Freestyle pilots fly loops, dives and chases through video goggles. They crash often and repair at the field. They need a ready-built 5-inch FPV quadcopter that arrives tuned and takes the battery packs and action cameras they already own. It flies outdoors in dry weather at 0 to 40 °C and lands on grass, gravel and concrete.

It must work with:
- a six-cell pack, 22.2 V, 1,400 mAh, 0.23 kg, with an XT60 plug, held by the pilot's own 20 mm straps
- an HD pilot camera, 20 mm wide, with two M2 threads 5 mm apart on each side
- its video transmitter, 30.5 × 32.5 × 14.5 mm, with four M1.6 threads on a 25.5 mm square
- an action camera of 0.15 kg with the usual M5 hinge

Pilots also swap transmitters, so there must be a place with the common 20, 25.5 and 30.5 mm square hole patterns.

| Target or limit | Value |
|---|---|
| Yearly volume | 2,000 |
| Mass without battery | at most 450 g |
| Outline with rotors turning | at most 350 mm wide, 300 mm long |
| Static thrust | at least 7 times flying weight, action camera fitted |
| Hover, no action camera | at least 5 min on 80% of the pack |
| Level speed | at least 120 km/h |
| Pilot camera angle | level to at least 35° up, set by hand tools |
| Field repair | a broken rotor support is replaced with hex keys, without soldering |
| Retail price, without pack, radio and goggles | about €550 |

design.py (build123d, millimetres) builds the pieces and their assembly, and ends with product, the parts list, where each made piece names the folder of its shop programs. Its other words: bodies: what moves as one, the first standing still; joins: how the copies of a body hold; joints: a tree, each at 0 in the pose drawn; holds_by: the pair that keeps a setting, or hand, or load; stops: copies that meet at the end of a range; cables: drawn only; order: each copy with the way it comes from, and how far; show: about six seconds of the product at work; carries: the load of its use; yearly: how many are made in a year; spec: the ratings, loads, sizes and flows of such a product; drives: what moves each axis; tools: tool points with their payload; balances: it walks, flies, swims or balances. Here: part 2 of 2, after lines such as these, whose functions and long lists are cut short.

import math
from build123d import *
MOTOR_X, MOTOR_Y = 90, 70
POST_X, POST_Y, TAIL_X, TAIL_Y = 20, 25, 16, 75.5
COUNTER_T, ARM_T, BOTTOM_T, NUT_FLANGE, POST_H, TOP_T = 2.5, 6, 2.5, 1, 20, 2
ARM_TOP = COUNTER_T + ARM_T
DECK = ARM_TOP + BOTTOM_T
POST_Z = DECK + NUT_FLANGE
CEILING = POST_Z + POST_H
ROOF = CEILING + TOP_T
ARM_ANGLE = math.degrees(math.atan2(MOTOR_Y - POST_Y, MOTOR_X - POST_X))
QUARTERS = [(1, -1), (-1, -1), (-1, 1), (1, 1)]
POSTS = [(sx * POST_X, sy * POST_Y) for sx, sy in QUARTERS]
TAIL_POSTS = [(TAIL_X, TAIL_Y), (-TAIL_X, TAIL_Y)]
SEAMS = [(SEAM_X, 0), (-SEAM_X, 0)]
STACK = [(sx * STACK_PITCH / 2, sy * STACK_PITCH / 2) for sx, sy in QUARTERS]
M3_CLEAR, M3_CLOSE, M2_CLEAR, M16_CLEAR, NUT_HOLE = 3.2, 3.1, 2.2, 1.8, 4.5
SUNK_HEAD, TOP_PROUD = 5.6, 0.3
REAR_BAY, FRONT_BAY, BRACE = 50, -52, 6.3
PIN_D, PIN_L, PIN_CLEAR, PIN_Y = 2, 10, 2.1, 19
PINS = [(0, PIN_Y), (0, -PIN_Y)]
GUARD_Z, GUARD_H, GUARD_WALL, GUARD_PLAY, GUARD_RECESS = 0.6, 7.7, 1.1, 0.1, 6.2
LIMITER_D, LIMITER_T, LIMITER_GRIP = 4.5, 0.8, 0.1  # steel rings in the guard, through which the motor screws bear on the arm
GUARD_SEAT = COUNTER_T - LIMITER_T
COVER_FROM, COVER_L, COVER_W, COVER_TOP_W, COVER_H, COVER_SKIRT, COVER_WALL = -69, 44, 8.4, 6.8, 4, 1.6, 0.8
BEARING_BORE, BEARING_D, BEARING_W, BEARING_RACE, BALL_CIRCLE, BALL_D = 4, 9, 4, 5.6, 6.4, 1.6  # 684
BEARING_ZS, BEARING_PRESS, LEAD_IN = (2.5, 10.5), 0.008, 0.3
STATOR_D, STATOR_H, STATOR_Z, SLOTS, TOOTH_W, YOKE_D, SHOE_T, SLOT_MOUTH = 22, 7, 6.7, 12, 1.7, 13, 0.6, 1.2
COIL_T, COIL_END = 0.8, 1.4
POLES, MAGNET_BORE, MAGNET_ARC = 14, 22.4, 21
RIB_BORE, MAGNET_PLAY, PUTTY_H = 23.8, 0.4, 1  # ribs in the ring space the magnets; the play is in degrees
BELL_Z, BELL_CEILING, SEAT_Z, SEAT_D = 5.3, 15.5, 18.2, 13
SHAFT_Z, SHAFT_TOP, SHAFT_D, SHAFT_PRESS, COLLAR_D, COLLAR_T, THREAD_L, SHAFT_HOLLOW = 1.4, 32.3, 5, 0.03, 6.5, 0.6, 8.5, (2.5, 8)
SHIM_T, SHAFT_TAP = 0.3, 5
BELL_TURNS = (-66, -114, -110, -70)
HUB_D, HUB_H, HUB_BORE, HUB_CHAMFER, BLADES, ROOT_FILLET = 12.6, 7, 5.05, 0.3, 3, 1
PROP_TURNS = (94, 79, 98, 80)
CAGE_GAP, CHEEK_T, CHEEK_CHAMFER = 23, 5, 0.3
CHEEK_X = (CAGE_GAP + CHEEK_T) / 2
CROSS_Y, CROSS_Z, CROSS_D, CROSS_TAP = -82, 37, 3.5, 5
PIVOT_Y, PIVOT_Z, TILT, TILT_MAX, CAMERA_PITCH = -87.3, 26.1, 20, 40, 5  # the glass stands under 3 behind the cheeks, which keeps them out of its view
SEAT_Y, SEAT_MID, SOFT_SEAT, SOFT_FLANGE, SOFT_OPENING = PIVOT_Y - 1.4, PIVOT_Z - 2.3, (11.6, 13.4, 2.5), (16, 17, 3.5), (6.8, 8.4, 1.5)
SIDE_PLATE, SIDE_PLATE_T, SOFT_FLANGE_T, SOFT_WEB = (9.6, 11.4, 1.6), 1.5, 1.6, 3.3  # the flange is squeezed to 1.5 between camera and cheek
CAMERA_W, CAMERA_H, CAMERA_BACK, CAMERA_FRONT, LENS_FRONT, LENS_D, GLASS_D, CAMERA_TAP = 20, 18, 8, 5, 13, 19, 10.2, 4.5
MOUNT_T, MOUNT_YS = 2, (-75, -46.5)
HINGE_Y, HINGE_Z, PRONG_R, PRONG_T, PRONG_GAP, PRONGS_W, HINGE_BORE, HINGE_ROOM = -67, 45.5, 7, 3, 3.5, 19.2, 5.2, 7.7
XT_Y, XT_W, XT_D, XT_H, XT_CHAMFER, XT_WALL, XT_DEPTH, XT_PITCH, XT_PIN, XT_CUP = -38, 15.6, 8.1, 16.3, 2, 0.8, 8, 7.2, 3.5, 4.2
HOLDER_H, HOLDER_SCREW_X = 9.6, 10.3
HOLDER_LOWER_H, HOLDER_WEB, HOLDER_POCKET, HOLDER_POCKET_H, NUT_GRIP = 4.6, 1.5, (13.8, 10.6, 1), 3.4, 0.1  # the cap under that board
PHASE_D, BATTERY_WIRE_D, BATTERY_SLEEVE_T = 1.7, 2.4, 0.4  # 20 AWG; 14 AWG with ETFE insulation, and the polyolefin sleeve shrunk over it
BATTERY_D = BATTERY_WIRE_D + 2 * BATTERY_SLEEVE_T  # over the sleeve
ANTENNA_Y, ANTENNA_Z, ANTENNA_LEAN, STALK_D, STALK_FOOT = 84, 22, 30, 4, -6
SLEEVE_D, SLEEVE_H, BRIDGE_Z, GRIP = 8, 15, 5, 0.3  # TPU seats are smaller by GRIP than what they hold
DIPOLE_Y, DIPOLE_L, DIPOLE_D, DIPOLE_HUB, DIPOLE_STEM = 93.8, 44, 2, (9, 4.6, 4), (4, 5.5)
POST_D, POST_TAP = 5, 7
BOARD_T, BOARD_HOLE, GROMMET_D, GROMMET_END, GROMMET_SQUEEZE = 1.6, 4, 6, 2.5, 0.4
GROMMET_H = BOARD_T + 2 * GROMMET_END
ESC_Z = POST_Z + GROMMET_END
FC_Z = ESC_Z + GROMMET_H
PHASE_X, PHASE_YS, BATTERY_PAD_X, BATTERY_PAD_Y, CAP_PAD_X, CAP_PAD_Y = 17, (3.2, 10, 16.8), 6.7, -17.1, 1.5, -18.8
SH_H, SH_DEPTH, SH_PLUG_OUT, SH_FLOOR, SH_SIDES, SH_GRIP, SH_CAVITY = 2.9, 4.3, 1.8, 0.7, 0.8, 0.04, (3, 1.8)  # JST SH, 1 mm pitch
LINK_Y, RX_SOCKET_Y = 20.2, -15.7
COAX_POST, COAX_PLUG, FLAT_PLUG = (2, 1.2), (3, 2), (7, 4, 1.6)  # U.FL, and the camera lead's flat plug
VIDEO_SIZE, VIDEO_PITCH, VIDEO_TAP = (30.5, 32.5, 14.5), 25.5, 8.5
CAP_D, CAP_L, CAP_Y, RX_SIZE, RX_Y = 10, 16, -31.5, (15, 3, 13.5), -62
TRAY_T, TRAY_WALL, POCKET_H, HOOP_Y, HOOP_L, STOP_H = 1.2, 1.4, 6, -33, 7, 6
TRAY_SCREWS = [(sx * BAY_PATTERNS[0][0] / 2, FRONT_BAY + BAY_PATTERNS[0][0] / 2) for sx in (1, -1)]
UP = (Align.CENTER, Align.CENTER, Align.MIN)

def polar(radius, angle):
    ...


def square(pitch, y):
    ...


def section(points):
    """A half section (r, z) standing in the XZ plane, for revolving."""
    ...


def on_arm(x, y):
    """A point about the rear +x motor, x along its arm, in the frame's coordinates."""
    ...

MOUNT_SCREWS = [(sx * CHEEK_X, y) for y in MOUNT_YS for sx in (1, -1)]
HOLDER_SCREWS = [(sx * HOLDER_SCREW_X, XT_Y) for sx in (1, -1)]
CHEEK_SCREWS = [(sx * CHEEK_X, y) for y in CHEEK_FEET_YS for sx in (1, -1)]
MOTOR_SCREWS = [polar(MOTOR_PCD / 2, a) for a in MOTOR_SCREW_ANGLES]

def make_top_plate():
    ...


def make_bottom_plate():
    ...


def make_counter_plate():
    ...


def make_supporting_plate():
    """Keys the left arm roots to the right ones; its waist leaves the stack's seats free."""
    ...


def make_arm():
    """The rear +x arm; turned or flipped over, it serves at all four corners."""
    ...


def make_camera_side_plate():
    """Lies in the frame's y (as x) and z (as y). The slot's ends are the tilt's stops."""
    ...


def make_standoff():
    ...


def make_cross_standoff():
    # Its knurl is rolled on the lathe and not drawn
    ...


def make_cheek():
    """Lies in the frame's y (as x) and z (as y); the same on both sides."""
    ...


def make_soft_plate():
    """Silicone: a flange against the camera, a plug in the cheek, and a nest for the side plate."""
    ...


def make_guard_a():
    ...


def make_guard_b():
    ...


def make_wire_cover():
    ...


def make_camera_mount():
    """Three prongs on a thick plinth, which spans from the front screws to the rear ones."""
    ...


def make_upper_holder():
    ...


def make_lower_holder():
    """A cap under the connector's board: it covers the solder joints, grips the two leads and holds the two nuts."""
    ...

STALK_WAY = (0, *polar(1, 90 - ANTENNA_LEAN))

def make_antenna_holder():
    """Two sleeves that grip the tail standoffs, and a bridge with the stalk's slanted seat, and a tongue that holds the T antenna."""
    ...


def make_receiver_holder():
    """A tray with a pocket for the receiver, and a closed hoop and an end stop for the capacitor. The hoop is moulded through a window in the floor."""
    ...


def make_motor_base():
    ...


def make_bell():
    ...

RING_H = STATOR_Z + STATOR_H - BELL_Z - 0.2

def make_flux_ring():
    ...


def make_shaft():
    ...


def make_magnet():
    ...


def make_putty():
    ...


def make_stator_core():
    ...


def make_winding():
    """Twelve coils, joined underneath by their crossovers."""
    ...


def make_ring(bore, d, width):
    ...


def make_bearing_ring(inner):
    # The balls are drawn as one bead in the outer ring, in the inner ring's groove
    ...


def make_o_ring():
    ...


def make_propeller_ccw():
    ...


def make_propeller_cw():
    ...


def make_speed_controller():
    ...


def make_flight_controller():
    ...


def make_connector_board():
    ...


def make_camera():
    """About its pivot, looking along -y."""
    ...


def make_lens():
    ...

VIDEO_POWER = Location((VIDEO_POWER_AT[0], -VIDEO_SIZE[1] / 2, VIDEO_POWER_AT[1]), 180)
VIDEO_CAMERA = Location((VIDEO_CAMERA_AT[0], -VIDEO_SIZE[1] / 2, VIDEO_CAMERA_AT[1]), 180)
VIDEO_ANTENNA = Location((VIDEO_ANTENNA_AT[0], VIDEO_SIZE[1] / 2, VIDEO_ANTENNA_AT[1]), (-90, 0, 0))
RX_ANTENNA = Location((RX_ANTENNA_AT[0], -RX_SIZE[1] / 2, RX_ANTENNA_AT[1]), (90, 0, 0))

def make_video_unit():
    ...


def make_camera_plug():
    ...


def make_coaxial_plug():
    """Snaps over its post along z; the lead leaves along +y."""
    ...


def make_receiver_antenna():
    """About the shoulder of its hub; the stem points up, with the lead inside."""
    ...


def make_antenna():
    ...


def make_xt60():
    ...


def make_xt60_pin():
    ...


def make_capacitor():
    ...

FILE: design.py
def make_receiver():
    with BuildPart() as receiver:
        with BuildSketch():
            RectangleRounded(*RX_SIZE[:2], 0.5)
        extrude(amount=RX_SIZE[2])
        with Locations(RX_ANTENNA):
            Cylinder(COAX_POST[0] / 2, COAX_POST[1], align=UP)
    return receiver.part


def make_socket(ways):
    """Side-entry socket standing on z = 0, its mouth at y = 0 facing +y; the cavity lies off centre as the key."""
    with BuildPart() as socket:
        Box(ways + 2, SH_DEPTH, SH_H, align=(Align.CENTER, Align.MAX, Align.MIN))
        with Locations((0, 0, SH_FLOOR)):
            Box(ways + SH_SIDES, *SH_CAVITY, align=(Align.CENTER, Align.MAX, Align.MIN), mode=Mode.SUBTRACT)
    return socket.part


def make_plug(ways):
    with BuildPart() as plug:
        with Locations((0, 0, SH_FLOOR)):
            Box(ways + SH_SIDES + SH_GRIP, *SH_CAVITY, align=(Align.CENTER, Align.MAX, Align.MIN))
        with Locations((0, 0, 0.3)):
            Box(ways + 2, SH_PLUG_OUT, SH_H - 0.3, align=(Align.CENTER, Align.MIN, Align.MIN))
    return plug.part


def make_grommet():
    with BuildPart() as grommet:
        r, neck, top = GROMMET_D / 2, BOARD_HOLE / 2, GROMMET_END + BOARD_T
        revolve(section([(1.5, 0), (r - 0.6, 0), (r, 1), (r, GROMMET_END), (neck, GROMMET_END), (neck, top), (r, top), (r, GROMMET_H - 1), (r - 0.6, GROMMET_H), (1.5, GROMMET_H)]))
    return grommet.part


# ---- Fasteners
def make_screw(kind, d, length):
    head, high, key = {("button", 3): (5.7, 1.65, 2), ("button", 2): (3.6, 1.3, 1.3), ("sunk", 3): (SUNK_HEAD, 0, 2), ("cap", 1.6): (3, 1.6, 1.5)}[kind, d]
    shank = [(0, high), (0, -length), (d * 0.38, -length), (d / 2, d * 0.12 - length)]
    with BuildPart() as screw:
        with BuildSketch(Plane.XZ):
            with BuildLine():
                if kind == "button":
                    Polyline((key * 0.6, high), *shank, (d / 2, 0), (head / 2, 0), (head / 2, 0.25))
                    RadiusArc((head / 2, 0.25), (key * 0.6, high), -head * 0.55)
                elif kind == "sunk":
                    Polyline(*shank, (d / 2, (d - head) / 2), (head / 2, 0), close=True)
                else:
                    Polyline(*shank, (d / 2, 0), (head / 2, 0), (head / 2, high), close=True)
            make_face()
        revolve()
        with BuildSketch(Plane.XY.offset(high)):
            RegularPolygon(key / 2, 6, major_radius=False)
        extrude(amount=-key * 0.55, mode=Mode.SUBTRACT)
    return screw.part


def make_nut(d, flats, high, collar=0):
    """collar: the height of a lock nut's crown round its nylon ring."""
    with BuildPart() as nut:
        with BuildSketch():
            RegularPolygon(flats / 2, 6, major_radius=False)
            Circle(d / 2, mode=Mode.SUBTRACT)
        extrude(amount=high)
        if collar:
            with Locations((0, 0, high)):
                Cone(flats / 2 - 0.1, flats / 2 - 0.4, collar, align=UP)
            Hole(d / 2)
    return nut.part


def make_propeller_nut():
    with BuildPart() as nut:
        revolve(section([(2.5, 0), (5.6, 0), (5.6, 0.7), (4, 1.4), (3.9, 5), (3.2, 5.8), (2.5, 5.8)]))
        with BuildSketch():
            RegularPolygon(4, 6, major_radius=False)
            Circle(2.5, mode=Mode.SUBTRACT)
        extrude(amount=4.3)
        revolve(section([(4, 4.3), (4.7, 4.3), (4.7, 3.9)]), mode=Mode.SUBTRACT)
    return nut.part


def make_press_nut():
    # The knurl, which cuts 0.15 into the laminate, is drawn as a plain shank
    with BuildPart() as nut:
        revolve(section([(1.5, -1.8), (NUT_HOLE / 2 - 0.2, -1.8), (NUT_HOLE / 2 + 0.02, -1.5), (NUT_HOLE / 2 + 0.02, 0), (3, 0), (3, NUT_FLANGE), (1.5, NUT_FLANGE)]))
    return nut.part


def make_spring_pin():
    # Its slit is not drawn
    with BuildPart() as pin:
        Cylinder(PIN_D / 2 + 0.02, PIN_L)
        chamfer(pin.edges().filter_by(GeomType.CIRCLE), 0.25)
        Hole(PIN_D / 2 - 0.4)
    return pin.part


# ---- Places
def upward(x, y, z):
    """For a screw that is driven from below."""
    return Location((x, y, z), (180, 0, 0))


def sideways(sx, x, y, z):
    """z points outward on side sx."""
    return Plane((sx * x, y, z), x_dir=(0, sx, 0), z_dir=(sx, 0, 0)).location


MOTORS = [Location((sx * MOTOR_X, sy * MOTOR_Y, ARM_TOP), math.degrees(math.atan2(sy * (MOTOR_Y - POST_Y), sx * (MOTOR_X - POST_X)))) for sx, sy in QUARTERS]
HANDS = [sx * sy for sx, sy in QUARTERS]
ROTORS = [Location(m.position, turn) for m, turn in zip(MOTORS, BELL_TURNS)]
PROPS = [Location(m.position + Vector(0, 0, SEAT_Z), turn) for m, turn in zip(MOTORS, PROP_TURNS)]
ARMS = [Location((0, 0, ARM_TOP), (180, 0, 0)), Location((0, 0, COUNTER_T), (0, 0, 180)), Location((0, 0, ARM_TOP), (0, 180, 0)), Location((0, 0, COUNTER_T))]
CAMERA = Location((0, PIVOT_Y, PIVOT_Z), (-TILT, 0, 0))
SOFT_X = CAGE_GAP / 2 - SOFT_FLANGE_T
LINKS = [Location((0, LINK_Y, z), (0, 180, 0)) for z in (ESC_Z, FC_Z)]
VIDEO_SOCKET = Pos(0, LINK_Y, FC_Z + BOARD_T)
RX_SOCKET = Location((0, RX_SOCKET_Y, FC_Z + BOARD_T), 180)
VIDEO, RECEIVER = Pos(0, REAR_BAY, DECK), Pos(0, RX_Y, DECK + TRAY_T)
COAX_PLUGS = [VIDEO * VIDEO_ANTENNA, RECEIVER * RX_ANTENNA * Rot(0, 0, 90)]
XT_BOARD_Z, DIPOLE_Z = CEILING - BOARD_T, POST_Z + BRIDGE_Z

if __name__ == "__main__":
    arm, guard_a, guard_b, cover = make_arm(), make_guard_a(), make_guard_b(), make_wire_cover()
    base, bell, ring, shaft, magnet, core, winding = make_motor_base(), make_bell(), make_flux_ring(), make_shaft(), make_magnet(), make_stator_core(), make_winding()
    inner, outer = make_bearing_ring(True), make_bearing_ring(False)
    shim, o_ring, washer = make_ring(BEARING_BORE + 0.05, BEARING_RACE - 0.1, SHIM_T), make_o_ring(), make_ring(M3_CLEAR, 7, 0.5)
    ccw, cw, prop_nut, press_nut = make_propeller_ccw(), make_propeller_cw(), make_propeller_nut(), make_press_nut()
    post, cheek, soft, side, grommet, pin = make_standoff(), make_cheek(), make_soft_plate(), make_camera_side_plate(), make_grommet(), make_xt60_pin()
    m3 = {n: make_screw("button", 3, n) for n in (4, 6, 8, 10, 20)}
    m2 = {n: make_screw("button", 2, n) for n in (6, 8, 18)}
    sunk = {n: make_screw("sunk", 3, n) for n in (6, 12, 16)}
    m16, nut2, nut3, socket8, plug8 = make_screw("cap", 1.6, 10), make_nut(2, 4, 1.6, 0.6), make_nut(3, 5.5, 2.4), make_socket(8), make_plug(8)
    limiter, putty, spring_pin, plug6, coax_plug = make_ring(M3_CLEAR, LIMITER_D, LIMITER_T), make_putty(), make_spring_pin(), make_plug(6), make_coaxial_plug()
    assembly = Compound(children=[
        Pos(0, 0, ARM_TOP) * make_bottom_plate(),  # Bottom plate-1
        Pos(0, 0, 0) * make_counter_plate(),  # Counter plate-1
        Pos(0, 0, COUNTER_T) * make_supporting_plate(),  # Supporting plate-1
        *[Pos(x, y, COUNTER_T + ARM_T / 2) * spring_pin for x, y in PINS],  # Spring pin
        Pos(0, 0, CEILING) * make_top_plate(),  # Top plate-1
        *[place * arm for place in ARMS],  # Arm
        *[Pos(x, y, DECK) * press_nut for x, y in POSTS + TAIL_POSTS + SEAMS + STACK],  # Press nut
        *[upward(x, y, CEILING) * press_nut for x, y in MOUNT_SCREWS[2:]],  # Press nut
        *[Pos(x, y, POST_Z) * post for x, y in POSTS + TAIL_POSTS],  # Standoff
        *[upward(x, y, 0) * sunk[16] for x, y in POSTS],  # Root screw
        *[upward(x, y, 0) * sunk[12] for x, y in SEAMS],  # Seam screw
        *[upward(x, y, ARM_TOP) * m3[8] for x, y in TAIL_POSTS],  # Tail screw
        *[Pos(x, y, ROOF + TOP_PROUD) * sunk[6] for x, y in POSTS + TAIL_POSTS],  # Top screw
        *[m * Pos(0, 0, GUARD_Z - ARM_TOP) * guard_a for m, hand in zip(MOTORS, HANDS) if hand > 0],  # Arm guard A
        *[m * Pos(0, 0, GUARD_Z - ARM_TOP) * guard_b for m, hand in zip(MOTORS, HANDS) if hand < 0],  # Arm guard B
        *[m * Pos(x, hand * y, GUARD_SEAT - ARM_TOP) * limiter for m, hand in zip(MOTORS, HANDS) for x, y in MOTOR_SCREWS],  # Guard ring
        *[m * Pos(COVER_FROM, 0, 0) * cover for m in MOTORS],  # Wire cover
        *[m * base for m in MOTORS],  # Motor base
        *[m * upward(x, hand * y, GUARD_SEAT - ARM_TOP) * m3[10] for m, hand in zip(MOTORS, HANDS) for x, y in MOTOR_SCREWS],  # Motor screw
        *[m * Pos(0, 0, STATOR_Z) * core for m in MOTORS],  # Stator core
        *[m * Pos(0, 0, STATOR_Z) * winding for m in MOTORS],  # Stator winding
        *[m * Pos(0, 0, z) * outer for m in MOTORS for z in BEARING_ZS],  # Bearing outer ring
        *[r * Pos(0, 0, z) * inner for r in ROTORS for z in BEARING_ZS],  # Bearing inner ring
        *[r * bell for r in ROTORS],  # Bell
        *[r * Pos(0, 0, STATOR_Z + STATOR_H - RING_H) * ring for r in ROTORS],  # Flux ring
        *[r * Location((0, 0, STATOR_Z), k * 360 / POLES) * magnet for r in ROTORS for k in range(POLES)],  # Magnet
        *[r * Pos(0, 0, STATOR_Z - PUTTY_H) * putty for r in ROTORS],  # Balancing putty
        *[r * shaft for r in ROTORS],  # Motor shaft
        *[r * Pos(0, 0, BEARING_ZS[0] - SHIM_T) * shim for r in ROTORS],  # Shaft washer
        *[r * Pos(0, 0, (SHAFT_Z + BEARING_ZS[0] - SHIM_T) / 2) * o_ring for r in ROTORS],  # Shaft O-ring
        *[r * upward(0, 0, SHAFT_Z) * m3[4] for r in ROTORS],  # Shaft screw
        *[p * ccw for p, hand in zip(PROPS, HANDS) if hand < 0],  # Propeller CCW
        *[p * cw for p, hand in zip(PROPS, HANDS) if hand > 0],  # Propeller CW
        *[Pos(p.position) * Pos(0, 0, HUB_H) * prop_nut for p in PROPS],  # Propeller nut
        *[sideways(1, sx * CHEEK_X, 0, 0) * cheek for sx in (1, -1)],  # Cage cheek
        *[upward(x, y, ARM_TOP) * m3[6] for x, y in CHEEK_SCREWS],  # Cheek screw
        sideways(1, -CAGE_GAP / 2, CROSS_Y, CROSS_Z) * make_cross_standoff(),  # Cross standoff-1
        *[sideways(sx, CAGE_GAP / 2 + CHEEK_T, CROSS_Y, CROSS_Z) * m2[8] for sx in (1, -1)],  # Cross screw
        *[sideways(sx, SOFT_X, SEAT_Y, SEAT_MID) * soft for sx in (1, -1)],  # Soft camera plate
        *[sideways(1, x, SEAT_Y, SEAT_MID) * side for x in (SOFT_X + SOFT_WEB, -SOFT_X - SOFT_WEB - SIDE_PLATE_T)],  # Camera side plate
        CAMERA * make_camera(),  # Camera-1
        CAMERA * Location((0, 2 - LENS_FRONT, -CAMERA_PITCH / 2), (90, 0, 0)) * make_lens(),  # Lens-1
        *[CAMERA * sideways(sx, SOFT_X + SOFT_WEB + SIDE_PLATE_T, 0, z) * m2[8] for sx in (1, -1) for z in (0, -CAMERA_PITCH)],  # Camera screw
        Pos(0, 0, ROOF) * make_camera_mount(),  # Action camera mount-1
        *[Pos(x, y, ROOF + MOUNT_T) * washer for x, y in MOUNT_SCREWS[:2]],  # Mount washer
        *[Pos(x, y, ROOF + MOUNT_T + 0.5) * m3[8] for x, y in MOUNT_SCREWS[:2]],  # Front mount screw
        *[Pos(x, y, ROOF + MOUNT_T) * m3[6] for x, y in MOUNT_SCREWS[2:]],  # Rear mount screw
        Pos(0, XT_Y, CEILING) * make_xt60(),  # Battery connector-1
        *[Pos(sx * XT_PITCH / 2, XT_Y, CEILING) * pin for sx in (1, -1)],  # Connector pin
        Pos(0, XT_Y, ROOF) * make_upper_holder(),  # Upper connector holder-1
        Pos(0, XT_Y, XT_BOARD_Z) * make_connector_board(),  # Connector board-1
        Pos(0, XT_Y, XT_BOARD_Z) * make_lower_holder(),  # Lower connector holder-1
        *[Pos(x, y, ROOF + HOLDER_H) * m2[18] for x, y in HOLDER_SCREWS],  # Holder screw
        *[upward(x, y, XT_BOARD_Z - HOLDER_WEB) * nut2 for x, y in HOLDER_SCREWS],  # Small nut
        *[upward(x, y, ARM_TOP) * m3[20] for x, y in STACK],  # Stack screw
        *[Pos(x, y, z - GROMMET_END) * grommet for z in (ESC_Z, FC_Z) for x, y in STACK],  # Grommet
        Pos(0, 0, ESC_Z) * make_speed_controller(),  # Speed controller-1
        Pos(0, 0, FC_Z) * make_flight_controller(),  # Flight controller-1
        *[Pos(x, y, POST_Z + 2 * GROMMET_H - GROMMET_SQUEEZE) * nut3 for x, y in STACK],  # Stack nut
        *[place * socket8 for place in LINKS],  # Link socket
        *[place * plug8 for place in LINKS],  # Link plug
        VIDEO_SOCKET * make_socket(6),  # Video socket-1
        *[place * plug6 for place in (VIDEO_SOCKET, VIDEO * VIDEO_POWER)],  # Video plug
        RX_SOCKET * make_socket(4),  # Receiver socket-1
        RX_SOCKET * make_plug(4),  # Receiver plug-1
        VIDEO * make_video_unit(),  # Video unit-1
        VIDEO * VIDEO_CAMERA * make_camera_plug(),  # Camera plug-1
        *[place * coax_plug for place in COAX_PLUGS],  # Coaxial plug
        *[upward(x, y, ARM_TOP) * m16 for x, y in square(VIDEO_PITCH, REAR_BAY)],  # Video screw
        Pos(0, 0, POST_Z) * make_antenna_holder(),  # Antenna holder-1
        Location((0, ANTENNA_Y, ANTENNA_Z), (-ANTENNA_LEAN, 0, 0)) * make_antenna(),  # Antenna-1
        Pos(0, 0, DECK) * make_receiver_holder(),  # Receiver holder-1
        *[upward(x, y, ARM_TOP) * m2[6] for x, y in TRAY_SCREWS],  # Tray screw
        *[Pos(x, y, DECK + TRAY_T) * nut2 for x, y in TRAY_SCREWS],  # Small nut
        RECEIVER * make_receiver(),  # Receiver-1
        Pos(0, DIPOLE_Y, DIPOLE_Z) * make_receiver_antenna(),  # Receiver antenna-1
        Location((0, CAP_Y, DECK + TRAY_T + CAP_D / 2), (90, 0, 0)) * make_capacitor(),  # Capacitor-1
    ])


# ---- The product
def copies(name, *numbers):
    return [f"{name}-{n}" for n in numbers]


def first(name, count, start=1):
    return copies(name, *range(start, start + count))


def made(folder, material, finish, **more):
    return {"folder": folder, "material": material, "finish": finish, **more}


def thread(male, d, start, end):
    return {"male": male, "d": d, "pitch": {1.6: 0.35, 2: 0.4, 3: 0.5, 5: 0.8}[d], "from": list(start), "to": list(end)}


def small_screw(name, d, length, start=0):
    return {"bought": f"{name} M{d}x{length}", "material": "stainless steel 304", "finish": "stainless steel", "threads": [thread(True, d, (0, 0, -start), (0, 0, -length))]}


def sunk_screw(length):
    return small_screw("countersunk socket screw, 5.6 head,", 3, length, (SUNK_HEAD - 3) / 2)


def stock_screw(name):
    return {"bought": name, "finish": "stainless steel"}


def button_screw(length, lock="thread lock patch"):
    return small_screw(f"button head socket screw with {lock}", 2, length)


def unit(name, material, finish, grams, **more):
    return {"bought": name, "material": material, "finish": finish, "grams": grams, **more}


LAMINATE, CARBON, BLACK, GUNMETAL = "phenolic laminate", "#3c3c3e plastic", "#2c2c2e plastic", "#3a3a3c anodised"
STATOR, CAMERA_NAME, XT60 = "wound stator 2207 12N for a 1750 KV brushless motor, 25.2 V 35 A", "HD FPV camera, 155 degrees, with coaxial lead", "XT60 male connector, 60 A"
CORNERS = ["front left", "front right", "rear right", "rear left"]
GUARDS = ["Arm guard B-1", "Arm guard A-1", "Arm guard B-2", "Arm guard A-2"]
PROPELLERS = ["Propeller CCW-1", "Propeller CW-1", "Propeller CCW-2", "Propeller CW-2"]
ABOVE, BELOW, AFT, AHEAD = [0, 0, 1], [0, 0, -1], [0, 1, 0], [0, -1, 0]


def put(names, way=None, travel=40):
    return {"put": names if isinstance(names, list) else [names], **({"from": list(way), "travel": travel} if way else {})}


def magnets(n):
    return first("Magnet", POLES, (n - 1) * POLES + 1)


def rotor_copies(n):
    return [f"{name}-{n}" for name in ("Bell", "Flux ring", "Balancing putty", "Motor shaft", "Shaft washer", "Shaft O-ring", "Shaft screw", "Propeller nut")] + [PROPELLERS[n - 1]] + magnets(n) + first("Bearing inner ring", 2, 2 * n - 1)


def motor_joins(n):
    return [[f"Stator core-{n}", f"Motor base-{n}", "glue"], [f"Flux ring-{n}", f"Bell-{n}", "glue"], [f"Motor shaft-{n}", f"Bell-{n}", "press"],
            [f"Wire cover-{n}", f"Arm-{n}", "glue"],  # threaded over the leads, then held by double-sided tape
            [f"Shaft screw-{n}", f"Motor shaft-{n}", "glue"], *[[screw, f"Motor base-{n}", "glue"] for screw in first("Motor screw", 3, 3 * n - 2)],  # removable thread locker
            *[[m, f"Flux ring-{n}", "glue"] for m in [*magnets(n), f"Balancing putty-{n}"]],
            *[[ring, GUARDS[n - 1], "press"] for ring in first("Guard ring", 3, 3 * n - 2)],
            *[[f"Bearing outer ring-{k}", f"Motor base-{n}", "press"] for k in (2 * n - 1, 2 * n)]]


def motor_steps(n):
    # The cured rotor is spun on a balancer, and putty is laid in at its light side until it is within G6.3: 0.03 g mm at 30,000 rpm.
    bell = [put(f"Bell-{n}"), put(f"Motor shaft-{n}", BELOW), put(f"Flux ring-{n}", BELOW), put(magnets(n), BELOW), put(f"Balancing putty-{n}", BELOW)]
    guard = [put(GUARDS[n - 1]), put(first("Guard ring", 3, 3 * n - 2), ABOVE)]
    motor = [put(f"Motor base-{n}"), put([f"Bearing outer ring-{2 * n - 1}", f"Bearing inner ring-{2 * n - 1}"], BELOW), put([f"Bearing outer ring-{2 * n}", f"Bearing inner ring-{2 * n}"], ABOVE),
             put([f"Stator core-{n}", f"Stator winding-{n}"], ABOVE), {"group": f"bell {n}", "steps": bell}, put(f"@bell {n}", ABOVE),
             put(f"Shaft washer-{n}", BELOW), put(f"Shaft O-ring-{n}", BELOW), put(f"Shaft screw-{n}", BELOW)]
    return [{"group": f"motor {n}", "steps": motor}, put(f"@motor {n}", ABOVE), {"group": f"guard {n}", "steps": guard}, put(f"@guard {n}", BELOW), put(first("Motor screw", 3, 3 * n - 2), BELOW)]


def lead(d, finish, *points):
    """A cable fixed to the frame, through (place, direction) pairs."""
    return {"d": d, "finish": finish, "through": [["frame", [round(v, 2) for v in p], [round(v, 3) for v in Vector(way).normalized()]] for p, way in points]}


PAD_Z = ESC_Z + BOARD_T


def phase_lead(sx, sy, k):
    """From the winding, through the cover, in a loop round the outside of the standoff, to pad k of its channel."""
    v, c, s = (k - 1) * (PHASE_D + 0.1), *polar(1, ARM_ANGLE)
    run = ARM_TOP + COVER_H / 2
    points = [((*on_arm(-9, v), ARM_TOP + STATOR_Z - COIL_END - PHASE_D / 2), (-c, -s, -0.35)), ((*on_arm(COVER_FROM + COVER_L + 2, v), run), (-c, -s, 0)), ((*on_arm(COVER_FROM, v), run), (-c, -s, 0)),
              *PHASE_LOOPS[k], ((PHASE_X + 0.5, PHASE_YS[k], PAD_Z + PHASE_D / 2), (-1, -0.8, -0.25))]
    return lead(PHASE_D, "black rubber", *[((sx * p[0], sy * p[1], p[2]), (sx * w[0], sy * w[1], w[2])) for p, w in points])


PHASE_LOOPS = [[((28.6, 25, 11), (0, -1, 0.1)), ((27.4, 18.5, 12.2), (-0.6, -1, 0.2)), ((21.8, 11.5, 14.2), (-0.35, -1, 0.35))],
               [((26, 26, 11.6), (-0.1, -1, 0.2)), ((24.6, 19.5, 13.6), (-0.55, -1, 0.4))],
               [((23.7, 26, 13.4), (-0.1, -1, 0.45))]]


def battery_lead(sx, finish):
    """From the connector's cup forward, in a service loop that lets the top plate be lifted 40 and laid aside, and back past the capacitor to its pad."""
    top = XT_BOARD_Z - BATTERY_D / 2
    points = [((XT_PITCH / 2, XT_Y, top), (0, -1, 0)), ((XT_PITCH / 2, XT_Y - 9, top), (0, -1, 0)), ((9.2, XT_Y - 18.5, 21), (0.58, 0, -0.81)), ((14.8, XT_Y - 9, 13.2), (0, 1, 0)),
              ((14.2, XT_Y - 1, 14), (-0.25, 1, 0.25)), ((8.2, XT_Y + 14.5, PAD_Z + BATTERY_D / 2), (-0.35, 1, 0.05)), ((BATTERY_PAD_X, BATTERY_PAD_Y, PAD_Z + BATTERY_D / 2), (-0.1, 1, 0))]
    return lead(BATTERY_D, finish, *[((sx * p[0], p[1], p[2]), (sx * w[0], w[1], w[2])) for p, w in points])


def mouth(place, y=SH_PLUG_OUT, z=1.6):
    return tuple((place * Pos(0, y, z)).position)


def past_stack(sx):
    """The way aft for a coaxial lead: outside the battery loop, beside the connector's cap, over the stack's edge."""
    return [((sx * 15, -52, 25), (0, 1, -0.1)), ((sx * 15.4, -38, 23.8), (0, 1, 0)), ((sx * 15, -10, 28), (0, 1, 0)), ((sx * 15, 18, 28), (0, 1, 0))]


def camera_lead():
    cable = lead(2, "black rubber", ((7, -69, 24.5), (0.6, 1, 0.1)), *past_stack(1), (mouth(VIDEO * VIDEO_CAMERA, z=0), (0, 1, 0)))
    cable["through"].insert(0, ["camera", [round(v, 2) for v in (CAMERA * Pos(3, CAMERA_BACK, -1)).position], [0, *(round(v, 3) for v in polar(1, -TILT))]])
    return cable


# Rails: battery 22.2 V (25.2 V full; 11 A in hover, 140 A for seconds) from the XT60 by two sleeved 14 AWG leads to the speed controller, with the capacitor across its bridges, behind the shunts;
#   a suppressor diode at the XT60 and one on the speed controller clamp it from 29 V, under the bridges' 40 V;
#   10 V 0.3 A for the gate drivers and 3.3 V 0.1 A for their processors, made on the speed controller; battery voltage 0.9 A by the link cable to the flight controller,
#   which makes 12 V 1.3 A for the video unit, 5 V 0.35 A (receiver, beeper pads; from its converter or from USB, each through a diode) and from it 3.3 V 0.2 A (processor, gyro, barometer, log memory).
# Motors: each on its own three-phase bridge of the speed controller, by three 20 AWG leads, 35 A peak; position from back-EMF, braking by the bridge.
# Signals: four throttle lines and the current reading in the link cable; receiver on four wires; video unit on six; camera and both antennas on their coaxial leads.
# Stop: the radio's arming switch and loss of signal shut the bridges off; pulling the XT60 isolates everything. There is no fuse; current and voltage are measured, and the flight controller cuts the throttle back to 60 A after a burst.
# Each flat cable is drawn as one strand of its thickness, and each battery lead as one strand as thick as its sleeve
POLARITY = [(-1, "red rubber"), (1, "black rubber")]

CABLES = [
    *[phase_lead(sx, sy, k) for sx, sy in QUARTERS for k in range(3)],
    *[battery_lead(sx, finish) for sx, finish in POLARITY],
    *[lead(1.2, finish, ((sx * 2, CAP_Y + CAP_L / 2, DECK + TRAY_T + CAP_D / 2), (0, 1, 0)), ((sx * CAP_PAD_X, CAP_PAD_Y, PAD_Z + 0.6), (0, 1, 0))) for sx, finish in POLARITY],
    lead(0.6, "black rubber", (mouth(LINKS[0]), (0, 1, 0)), ((0, LINK_Y + 9, PAD_Z + 0.1), (0, 0, 1)), (mouth(LINKS[1]), (0, -1, 0))),
    lead(0.8, "grey rubber", (mouth(VIDEO_SOCKET), (0, 1, 0)), ((-5, 27, 24), (-1, 0, -0.1)), ((-12, 25, 20.5), (0, -0.3, -1)), (mouth(VIDEO * VIDEO_POWER), (0, 1, 0))),
    lead(0.8, "grey rubber", (mouth(RX_SOCKET), (0, -1, 0)), ((0, XT_Y, 24.6), (0, -1, 0)), ((0, -51, 17), (0, -1, 0)), ((0, RX_Y + RX_SIZE[1] / 2, 21.5), (0, -1, 0))),
    lead(1.2, "black rubber", (mouth(COAX_PLUGS[0], COAX_PLUG[0], 1.2), (0, 0.5, -1)), ((0, 74, DECK + 0.6), (0, 1, 0)), ((0, ANTENNA_Y + STALK_FOOT * STALK_WAY[1], ANTENNA_Z + STALK_FOOT * STALK_WAY[2]), STALK_WAY)),
    lead(1.13, "black rubber", (mouth(COAX_PLUGS[1], COAX_PLUG[0], 1.2), (-1, 0, 0)), *past_stack(-1), ((-10, 70, 28), (0.1, 1, 0)), ((-8.5, DIPOLE_Y - 7, 26.8), (0.1, 1, -0.1)), ((-4, DIPOLE_Y, 26.3), (1, 0.2, 0)),
         ((0, DIPOLE_Y, DIPOLE_Z + DIPOLE_STEM[1]), (0, 0, -1))),
    camera_lead(),
]

product = {
    "name": "5-inch FPV quadcopter",
    "yearly": 2000,
    "balances": True,  # it flies
    "pieces": {
        "Bottom plate": made("bottom_plate", LAMINATE, CARBON),
        "Counter plate": made("counter_plate", LAMINATE, CARBON),
        "Supporting plate": made("supporting_plate", LAMINATE, CARBON),
        "Top plate": made("top_plate", LAMINATE, CARBON),
        "Arm": made("arm", LAMINATE, CARBON),
        "Camera side plate": made("camera_side_plate", LAMINATE, CARBON),
        "Standoff": made("standoff", "aluminium 6061-T6", "#77777a anodised", threads=[thread(False, 3, (0, 0, 0), (0, 0, POST_TAP)), thread(False, 3, (0, 0, POST_H), (0, 0, POST_H - POST_TAP))]),
        "Cross standoff": made("cross_standoff", "aluminium 6061-T6", "aluminium"),
        "Cage cheek": made("cage_cheek", "aluminium 7075-T6", "#58585b anodised"),
        "Motor base": made("motor_base", "aluminium 7075-T6", GUNMETAL),
        "Bell": made("bell", "aluminium 7075-T6", GUNMETAL),
        "Flux ring": made("flux_ring", "mild steel S235", "zinc steel"),
        "Motor shaft": made("motor_shaft", "titanium grade 2", "stainless steel"),
        "Propeller CCW": made("propeller_ccw", "PC", "#a0a0a2 plastic"),
        "Propeller CW": made("propeller_cw", "PC", "#a0a0a2 plastic"),
        "Arm guard A": made("arm_guard_a", "TPU", BLACK),
        "Arm guard B": made("arm_guard_b", "TPU", BLACK),
        "Wire cover": made("wire_cover", "PVC", BLACK),
        "Soft camera plate": made("soft_camera_plate", "silicone", "black rubber"),
        "Action camera mount": made("action_camera_mount", "TPU", BLACK),
        "Upper connector holder": made("upper_connector_holder", "TPU", BLACK),
        "Lower connector holder": made("lower_connector_holder", "TPU", BLACK),
        "Antenna holder": made("antenna_holder", "TPU", BLACK),
        "Receiver holder": made("receiver_holder", "TPU", BLACK),
        "Speed controller": made("speed_controller", "FR4", "black plastic"),
        "Flight controller": made("flight_controller", "FR4", "black plastic"),
        "Connector board": made("connector_board", "FR4", "black plastic"),
        "Stator core": unit(STATOR, "electrical steel M270-35A", "#2f6b35 paint", 8),
        "Stator winding": unit(STATOR, "copper", "copper", 6),
        "Magnet": unit("arc magnet N52H 7 x 4.3 x 1, nickel plated", "NdFeB", "chrome", 0.22),
        "Balancing putty": unit("epoxy balancing putty", "filled epoxy", "blue plastic", 0.01),
        "Guard ring": unit("compression limiter ring 3.2 x 4.5 x 0.8", "stainless steel 304", "stainless steel", 0.05),
        "Spring pin": unit("spring pin ISO 8752 2x10", "stainless spring steel 301", "stainless steel", 0.16),
        "Bearing outer ring": {"bought": "BEARING 684"},
        "Bearing inner ring": {"bought": "BEARING 684"},
        "Shaft washer": unit("shim washer 4 x 5.5 x 0.3", "brass C260", "brass", 0.03),
        "Shaft O-ring": {"bought": "ORING 4x1"},
        # The lock nut clamps the propeller with about nine times the motor's peak torque; the shaft screw only preloads the bearings.
        "Propeller nut": unit("flanged nylon-insert lock nut M5, low", "steel", "zinc steel", 1.7, threads=[thread(False, 5, (0, 0, 0), (0, 0, 5.8))]),
        "Press nut": unit("knurled press nut M3", "steel", "zinc steel", 0.3, threads=[thread(False, 3, (0, 0, NUT_FLANGE), (0, 0, -1.8))]),
        "Camera": unit(CAMERA_NAME, "PC", "#262628 plastic", 8, threads=[thread(False, 2, (sx * CAMERA_W / 2, 0, z), (sx * (CAMERA_W / 2 - CAMERA_TAP), 0, z)) for sx in (1, -1) for z in (0, -CAMERA_PITCH)]),
        "Lens": unit(CAMERA_NAME, "glass", "#141418 plastic", 0.5),
        "Video unit": unit("HD video transmitter 5.8 GHz, 7.4 to 26.4 V", "aluminium 6061-T6", GUNMETAL, 28, threads=[thread(False, 1.6, (x, y, 0), (x, y, VIDEO_TAP)) for x, y in square(VIDEO_PITCH, 0)]),
        "Antenna": unit("5.8 GHz antenna on a coaxial stalk", "PC", "#262628 plastic", 3),
        "Receiver": unit("2.4 GHz radio receiver 5 V with U.FL socket and four-wire lead, sleeved", "FR4", "#8c8c78 plastic", 0.8),
        "Receiver antenna": unit("2.4 GHz short T antenna, 44 wide, on a 1.13 coaxial lead", "PVC", "black plastic", 1.2),
        "Coaxial plug": unit("U.FL plug", "phosphor bronze", "brass", 0.05),
        "Camera plug": unit("flat micro-coaxial plug, keyed", "PA6", "black plastic", 0.1),
        "Capacitor": unit("low-ESR electrolytic capacitor 470 uF 35 V", "aluminium 6061-T6", "black plastic", 2),
        "Battery connector": unit(XT60, "PA6", "#eba014 plastic", 1.6),
        "Connector pin": unit(XT60, "brass C360", "brass", 1.1),
        "Grommet": unit("stack grommet M3 x 6.6", "silicone", "black rubber", 0.12),
        "Link socket": unit("JST SH socket SM08B", "PA6", "white plastic", 0.2),
        "Link plug": unit("JST SH plug SHR-08V", "PA6", "white plastic", 0.1),
        "Video socket": unit("JST SH socket SM06B", "PA6", "white plastic", 0.15),
        "Video plug": unit("JST SH plug SHR-06V", "PA6", "white plastic", 0.1),
        "Receiver socket": unit("JST SH socket SM04B", "PA6", "white plastic", 0.1),
        "Receiver plug": unit("JST SH plug SHR-04V", "PA6", "white plastic", 0.1),
        "Root screw": sunk_screw(16),
        "Seam screw": sunk_screw(12),
        "Top screw": sunk_screw(6),
        "Tail screw": stock_screw("ISO7380 M3x8"),
        "Motor screw": stock_screw("ISO7380 M3x10"),
        "Shaft screw": stock_screw("ISO7380 M3x4"),
        "Cheek screw": stock_screw("ISO7380 M3x6"),
        "Front mount screw": stock_screw("ISO7380 M3x8"),
        "Rear mount screw": stock_screw("ISO7380 M3x6"),
        "Stack screw": stock_screw("ISO7380 M3x20"),
        "Video screw": stock_screw("ISO4762 M1.6x10"),
        "Cross screw": button_screw(8),
        "Camera screw": button_screw(8, "nylon patch"),  # fitted dry: it holds by friction, is harmless to the polycarbonate case, and bears resetting the tilt
        "Holder screw": button_screw(18),
        "Tray screw": button_screw(6),
        "Mount washer": {"bought": "ISO7089 M3"},
        "Small nut": {"bought": "ISO10511 M2"},
        "Stack nut": {"bought": "ISO4032 M3"},
    },
    "bodies": {"frame": [], **{f"{corner} rotor": rotor_copies(n) for n, corner in enumerate(CORNERS, 1)}, "camera": ["Camera-1", "Lens-1", *first("Camera screw", 4)]},
    "joins": [
        *[[nut, "Bottom plate-1", "press"] for nut in first("Press nut", 12)], *[[nut, "Top plate-1", "press"] for nut in first("Press nut", 2, 13)],
        *[join for n in range(1, 5) for join in motor_joins(n)],
        *[["Antenna holder-1", other, "press"] for other in ("Standoff-5", "Standoff-6", "Antenna-1", "Receiver antenna-1")],
        *[[part, "Receiver holder-1", "press"] for part in ("Receiver-1", "Capacitor-1")],
        *[[pin, "Supporting plate-1", "press"] for pin in first("Spring pin", 2)],
        *[[pin, "Connector board-1", "solder"] for pin in first("Connector pin", 2)], *[[nut, "Lower connector holder-1", "press"] for nut in first("Small nut", 2)],
        *[[f"Stack nut-{n}", f"Stack screw-{n}", "glue"] for n in range(1, 5)],  # removable thread locker, as on the frame's other screws
        ["Link socket-1", "Speed controller-1", "solder"], *[[socket, "Flight controller-1", "solder"] for socket in ("Link socket-2", "Video socket-1", "Receiver socket-1")],
        # Friction-locked plugs that pull out by hand
        *[[f"{name} plug-{n}", f"{name} socket-{n}", "press"] for name, n in (("Link", 1), ("Link", 2), ("Video", 1), ("Receiver", 1))],
        *[[plug, "Video unit-1", "press"] for plug in ("Video plug-2", "Camera plug-1", "Coaxial plug-1")], ["Coaxial plug-2", "Receiver-1", "press"],
    ],
    "joints": [
        *[{"name": corner, "type": "hinge", "on": "frame", "moves": f"{corner} rotor", "at": list(m.position), "axis": [0, 0, -hand]} for corner, m, hand in zip(CORNERS, MOTORS, HANDS)],
        {"name": "camera tilt", "type": "hinge", "on": "frame", "moves": "camera", "at": [0, PIVOT_Y, PIVOT_Z], "axis": [-1, 0, 0], "range": [-TILT, TILT_MAX - TILT], "holds_by": ["Soft camera plate-1", "Camera-1"]},
    ],
    # The slot's ends in both side plates stop the lower camera screws.
    "stops": [{"joint": "camera tilt", "at": at, "between": ["Camera screw-2", "Camera side plate-1"]} for at in (-TILT, TILT_MAX - TILT)],
    # 5.5 mN m per ampere: 15 A running and 35 A peak; 30,000 rpm under load
    "drives": [{"joint": corner, "by": [f"Stator core-{n}", magnets(n)[0]], "rated": 0.08, "peak": 0.19, "speed": 180000} for n, corner in enumerate(CORNERS, 1)],
    "tools": [{"on": "Action camera mount-1", "at": [0, HINGE_Y, HINGE_Z], "payload_kg": 0.15}],
    "cables": CABLES,
    "order": [
        put("Bottom plate-1"), put(first("Press nut", 12), ABOVE), put(first("Stack screw", 4), BELOW),
        {"group": "key", "steps": [put("Supporting plate-1"), put(first("Spring pin", 2), ABOVE)]}, put("@key", BELOW), *[put(arm_copy, BELOW) for arm_copy in first("Arm", 4)], put("Counter plate-1", BELOW),
        put(first("Root screw", 4) + first("Seam screw", 2) + first("Tail screw", 2), BELOW), put(first("Standoff", 6), ABOVE),
        *[step for n in range(1, 5) for step in motor_steps(n)], put(first("Wire cover", 4), ABOVE),
        # The motor, battery and capacitor leads are soldered to the speed controller while it lies open, before the flight controller covers it.
        {"group": "speed controller", "steps": [put("Speed controller-1"), put("Link socket-1", BELOW), put(first("Grommet", 4), ABOVE)]}, put("@speed controller", ABOVE),
        {"group": "tray", "steps": [put("Receiver holder-1"), put("Capacitor-1", AFT), put("Receiver-1", ABOVE)]}, put("@tray", ABOVE), put(first("Tray screw", 2), BELOW), put(first("Small nut", 2, 3), ABOVE),
        {"group": "flight controller", "steps": [put("Flight controller-1"), put(["Video socket-1", "Receiver socket-1"], ABOVE), put("Link socket-2", BELOW), put(first("Grommet", 4, 5), ABOVE)]},
        put("@flight controller", ABOVE), put(first("Stack nut", 4), ABOVE), put(first("Link plug", 2), AFT, 8), put("Receiver plug-1", AHEAD, 8),
        {"group": "video", "steps": [put("Video unit-1"), put("Video plug-2", AHEAD, 8)]}, put("@video", ABOVE), put(first("Video screw", 4), BELOW), put("Video plug-1", AFT, 5),
        put("Antenna holder-1", ABOVE), put("Antenna-1", STALK_WAY), put("Coaxial plug-1", AFT, 5), put("Receiver antenna-1", BELOW), put("Coaxial plug-2", AHEAD, 5),
        {"group": "cage", "steps": [put("Cage cheek-1"), put("Soft camera plate-1", [-1, 0, 0]), put("Camera side plate-1", [1, 0, 0]), put(["Camera-1", "Lens-1"], [-1, 0, 0]), put(first("Camera screw", 2), [1, 0, 0]),
                                    put("Cross standoff-1", [-1, 0, 0]), put("Cross screw-1", [1, 0, 0]), put("Soft camera plate-2", [-1, 0, 0]), put("Cage cheek-2", [-1, 0, 0]), put("Camera side plate-2", [-1, 0, 0]),
                                    put(first("Camera screw", 2, 3) + ["Cross screw-2"], [-1, 0, 0])]},
        put("@cage", ABOVE), put(first("Cheek screw", 4), BELOW), put("Camera plug-1", AHEAD, 5),
        # The battery leads are soldered into the connector's cups before the cap goes on; their loops reach the lid as it is held over the frame.
        {"group": "connector", "steps": [put("Connector board-1"), put(["Battery connector-1", *first("Connector pin", 2)], ABOVE)]},
        {"group": "cap", "steps": [put("Lower connector holder-1"), put(first("Small nut", 2), BELOW)]},
        {"group": "lid", "steps": [put("Top plate-1"), put(first("Press nut", 2, 13), BELOW), put("@connector", BELOW, 20), put("Upper connector holder-1", ABOVE), put("@cap", BELOW, 10), put(first("Holder screw", 2), ABOVE)]},
        put("@lid", ABOVE, 25), put(first("Top screw", 6), ABOVE),
        put("Action camera mount-1", ABOVE), put(first("Mount washer", 2), ABOVE), put(first("Front mount screw", 2) + first("Rear mount screw", 2), ABOVE),
        put(PROPELLERS, ABOVE), put(first("Propeller nut", 4), ABOVE),
    ],
    "show": [
        {"move": {"camera tilt": -TILT}, "seconds": 0.7}, {"move": {"camera tilt": TILT_MAX - TILT}, "seconds": 1}, {"move": {"camera tilt": 5}, "seconds": 0.5},
        {"move": {corner: 360 for corner in CORNERS}, "seconds": 1, "steady": True},
        {"move": {corner: 2160 for corner in CORNERS}, "seconds": 1.6, "steady": True},
        {"move": {corner: 3240 if n < 2 else 3960 for n, corner in enumerate(CORNERS)}, "seconds": 1.2, "steady": True},
    ],
    # Full thrust is 16 N a rotor, at 30,000 rpm, 0.16 N m and 29 A; the 0.23 kg pack presses on the top plate with ten times its weight in a hard pull-out.
    "carries": [{"on": ["Top plate-1"], "newtons": 23}],
    "spec": {"grams": 407, "volts": 22.2, "loads": [{"on": f"Motor base-{n}", "newtons": 16, "way": ABOVE, "at": list(MOTORS[n - 1].position)} for n in (2, 3)]},  # the left side mirrors these
}
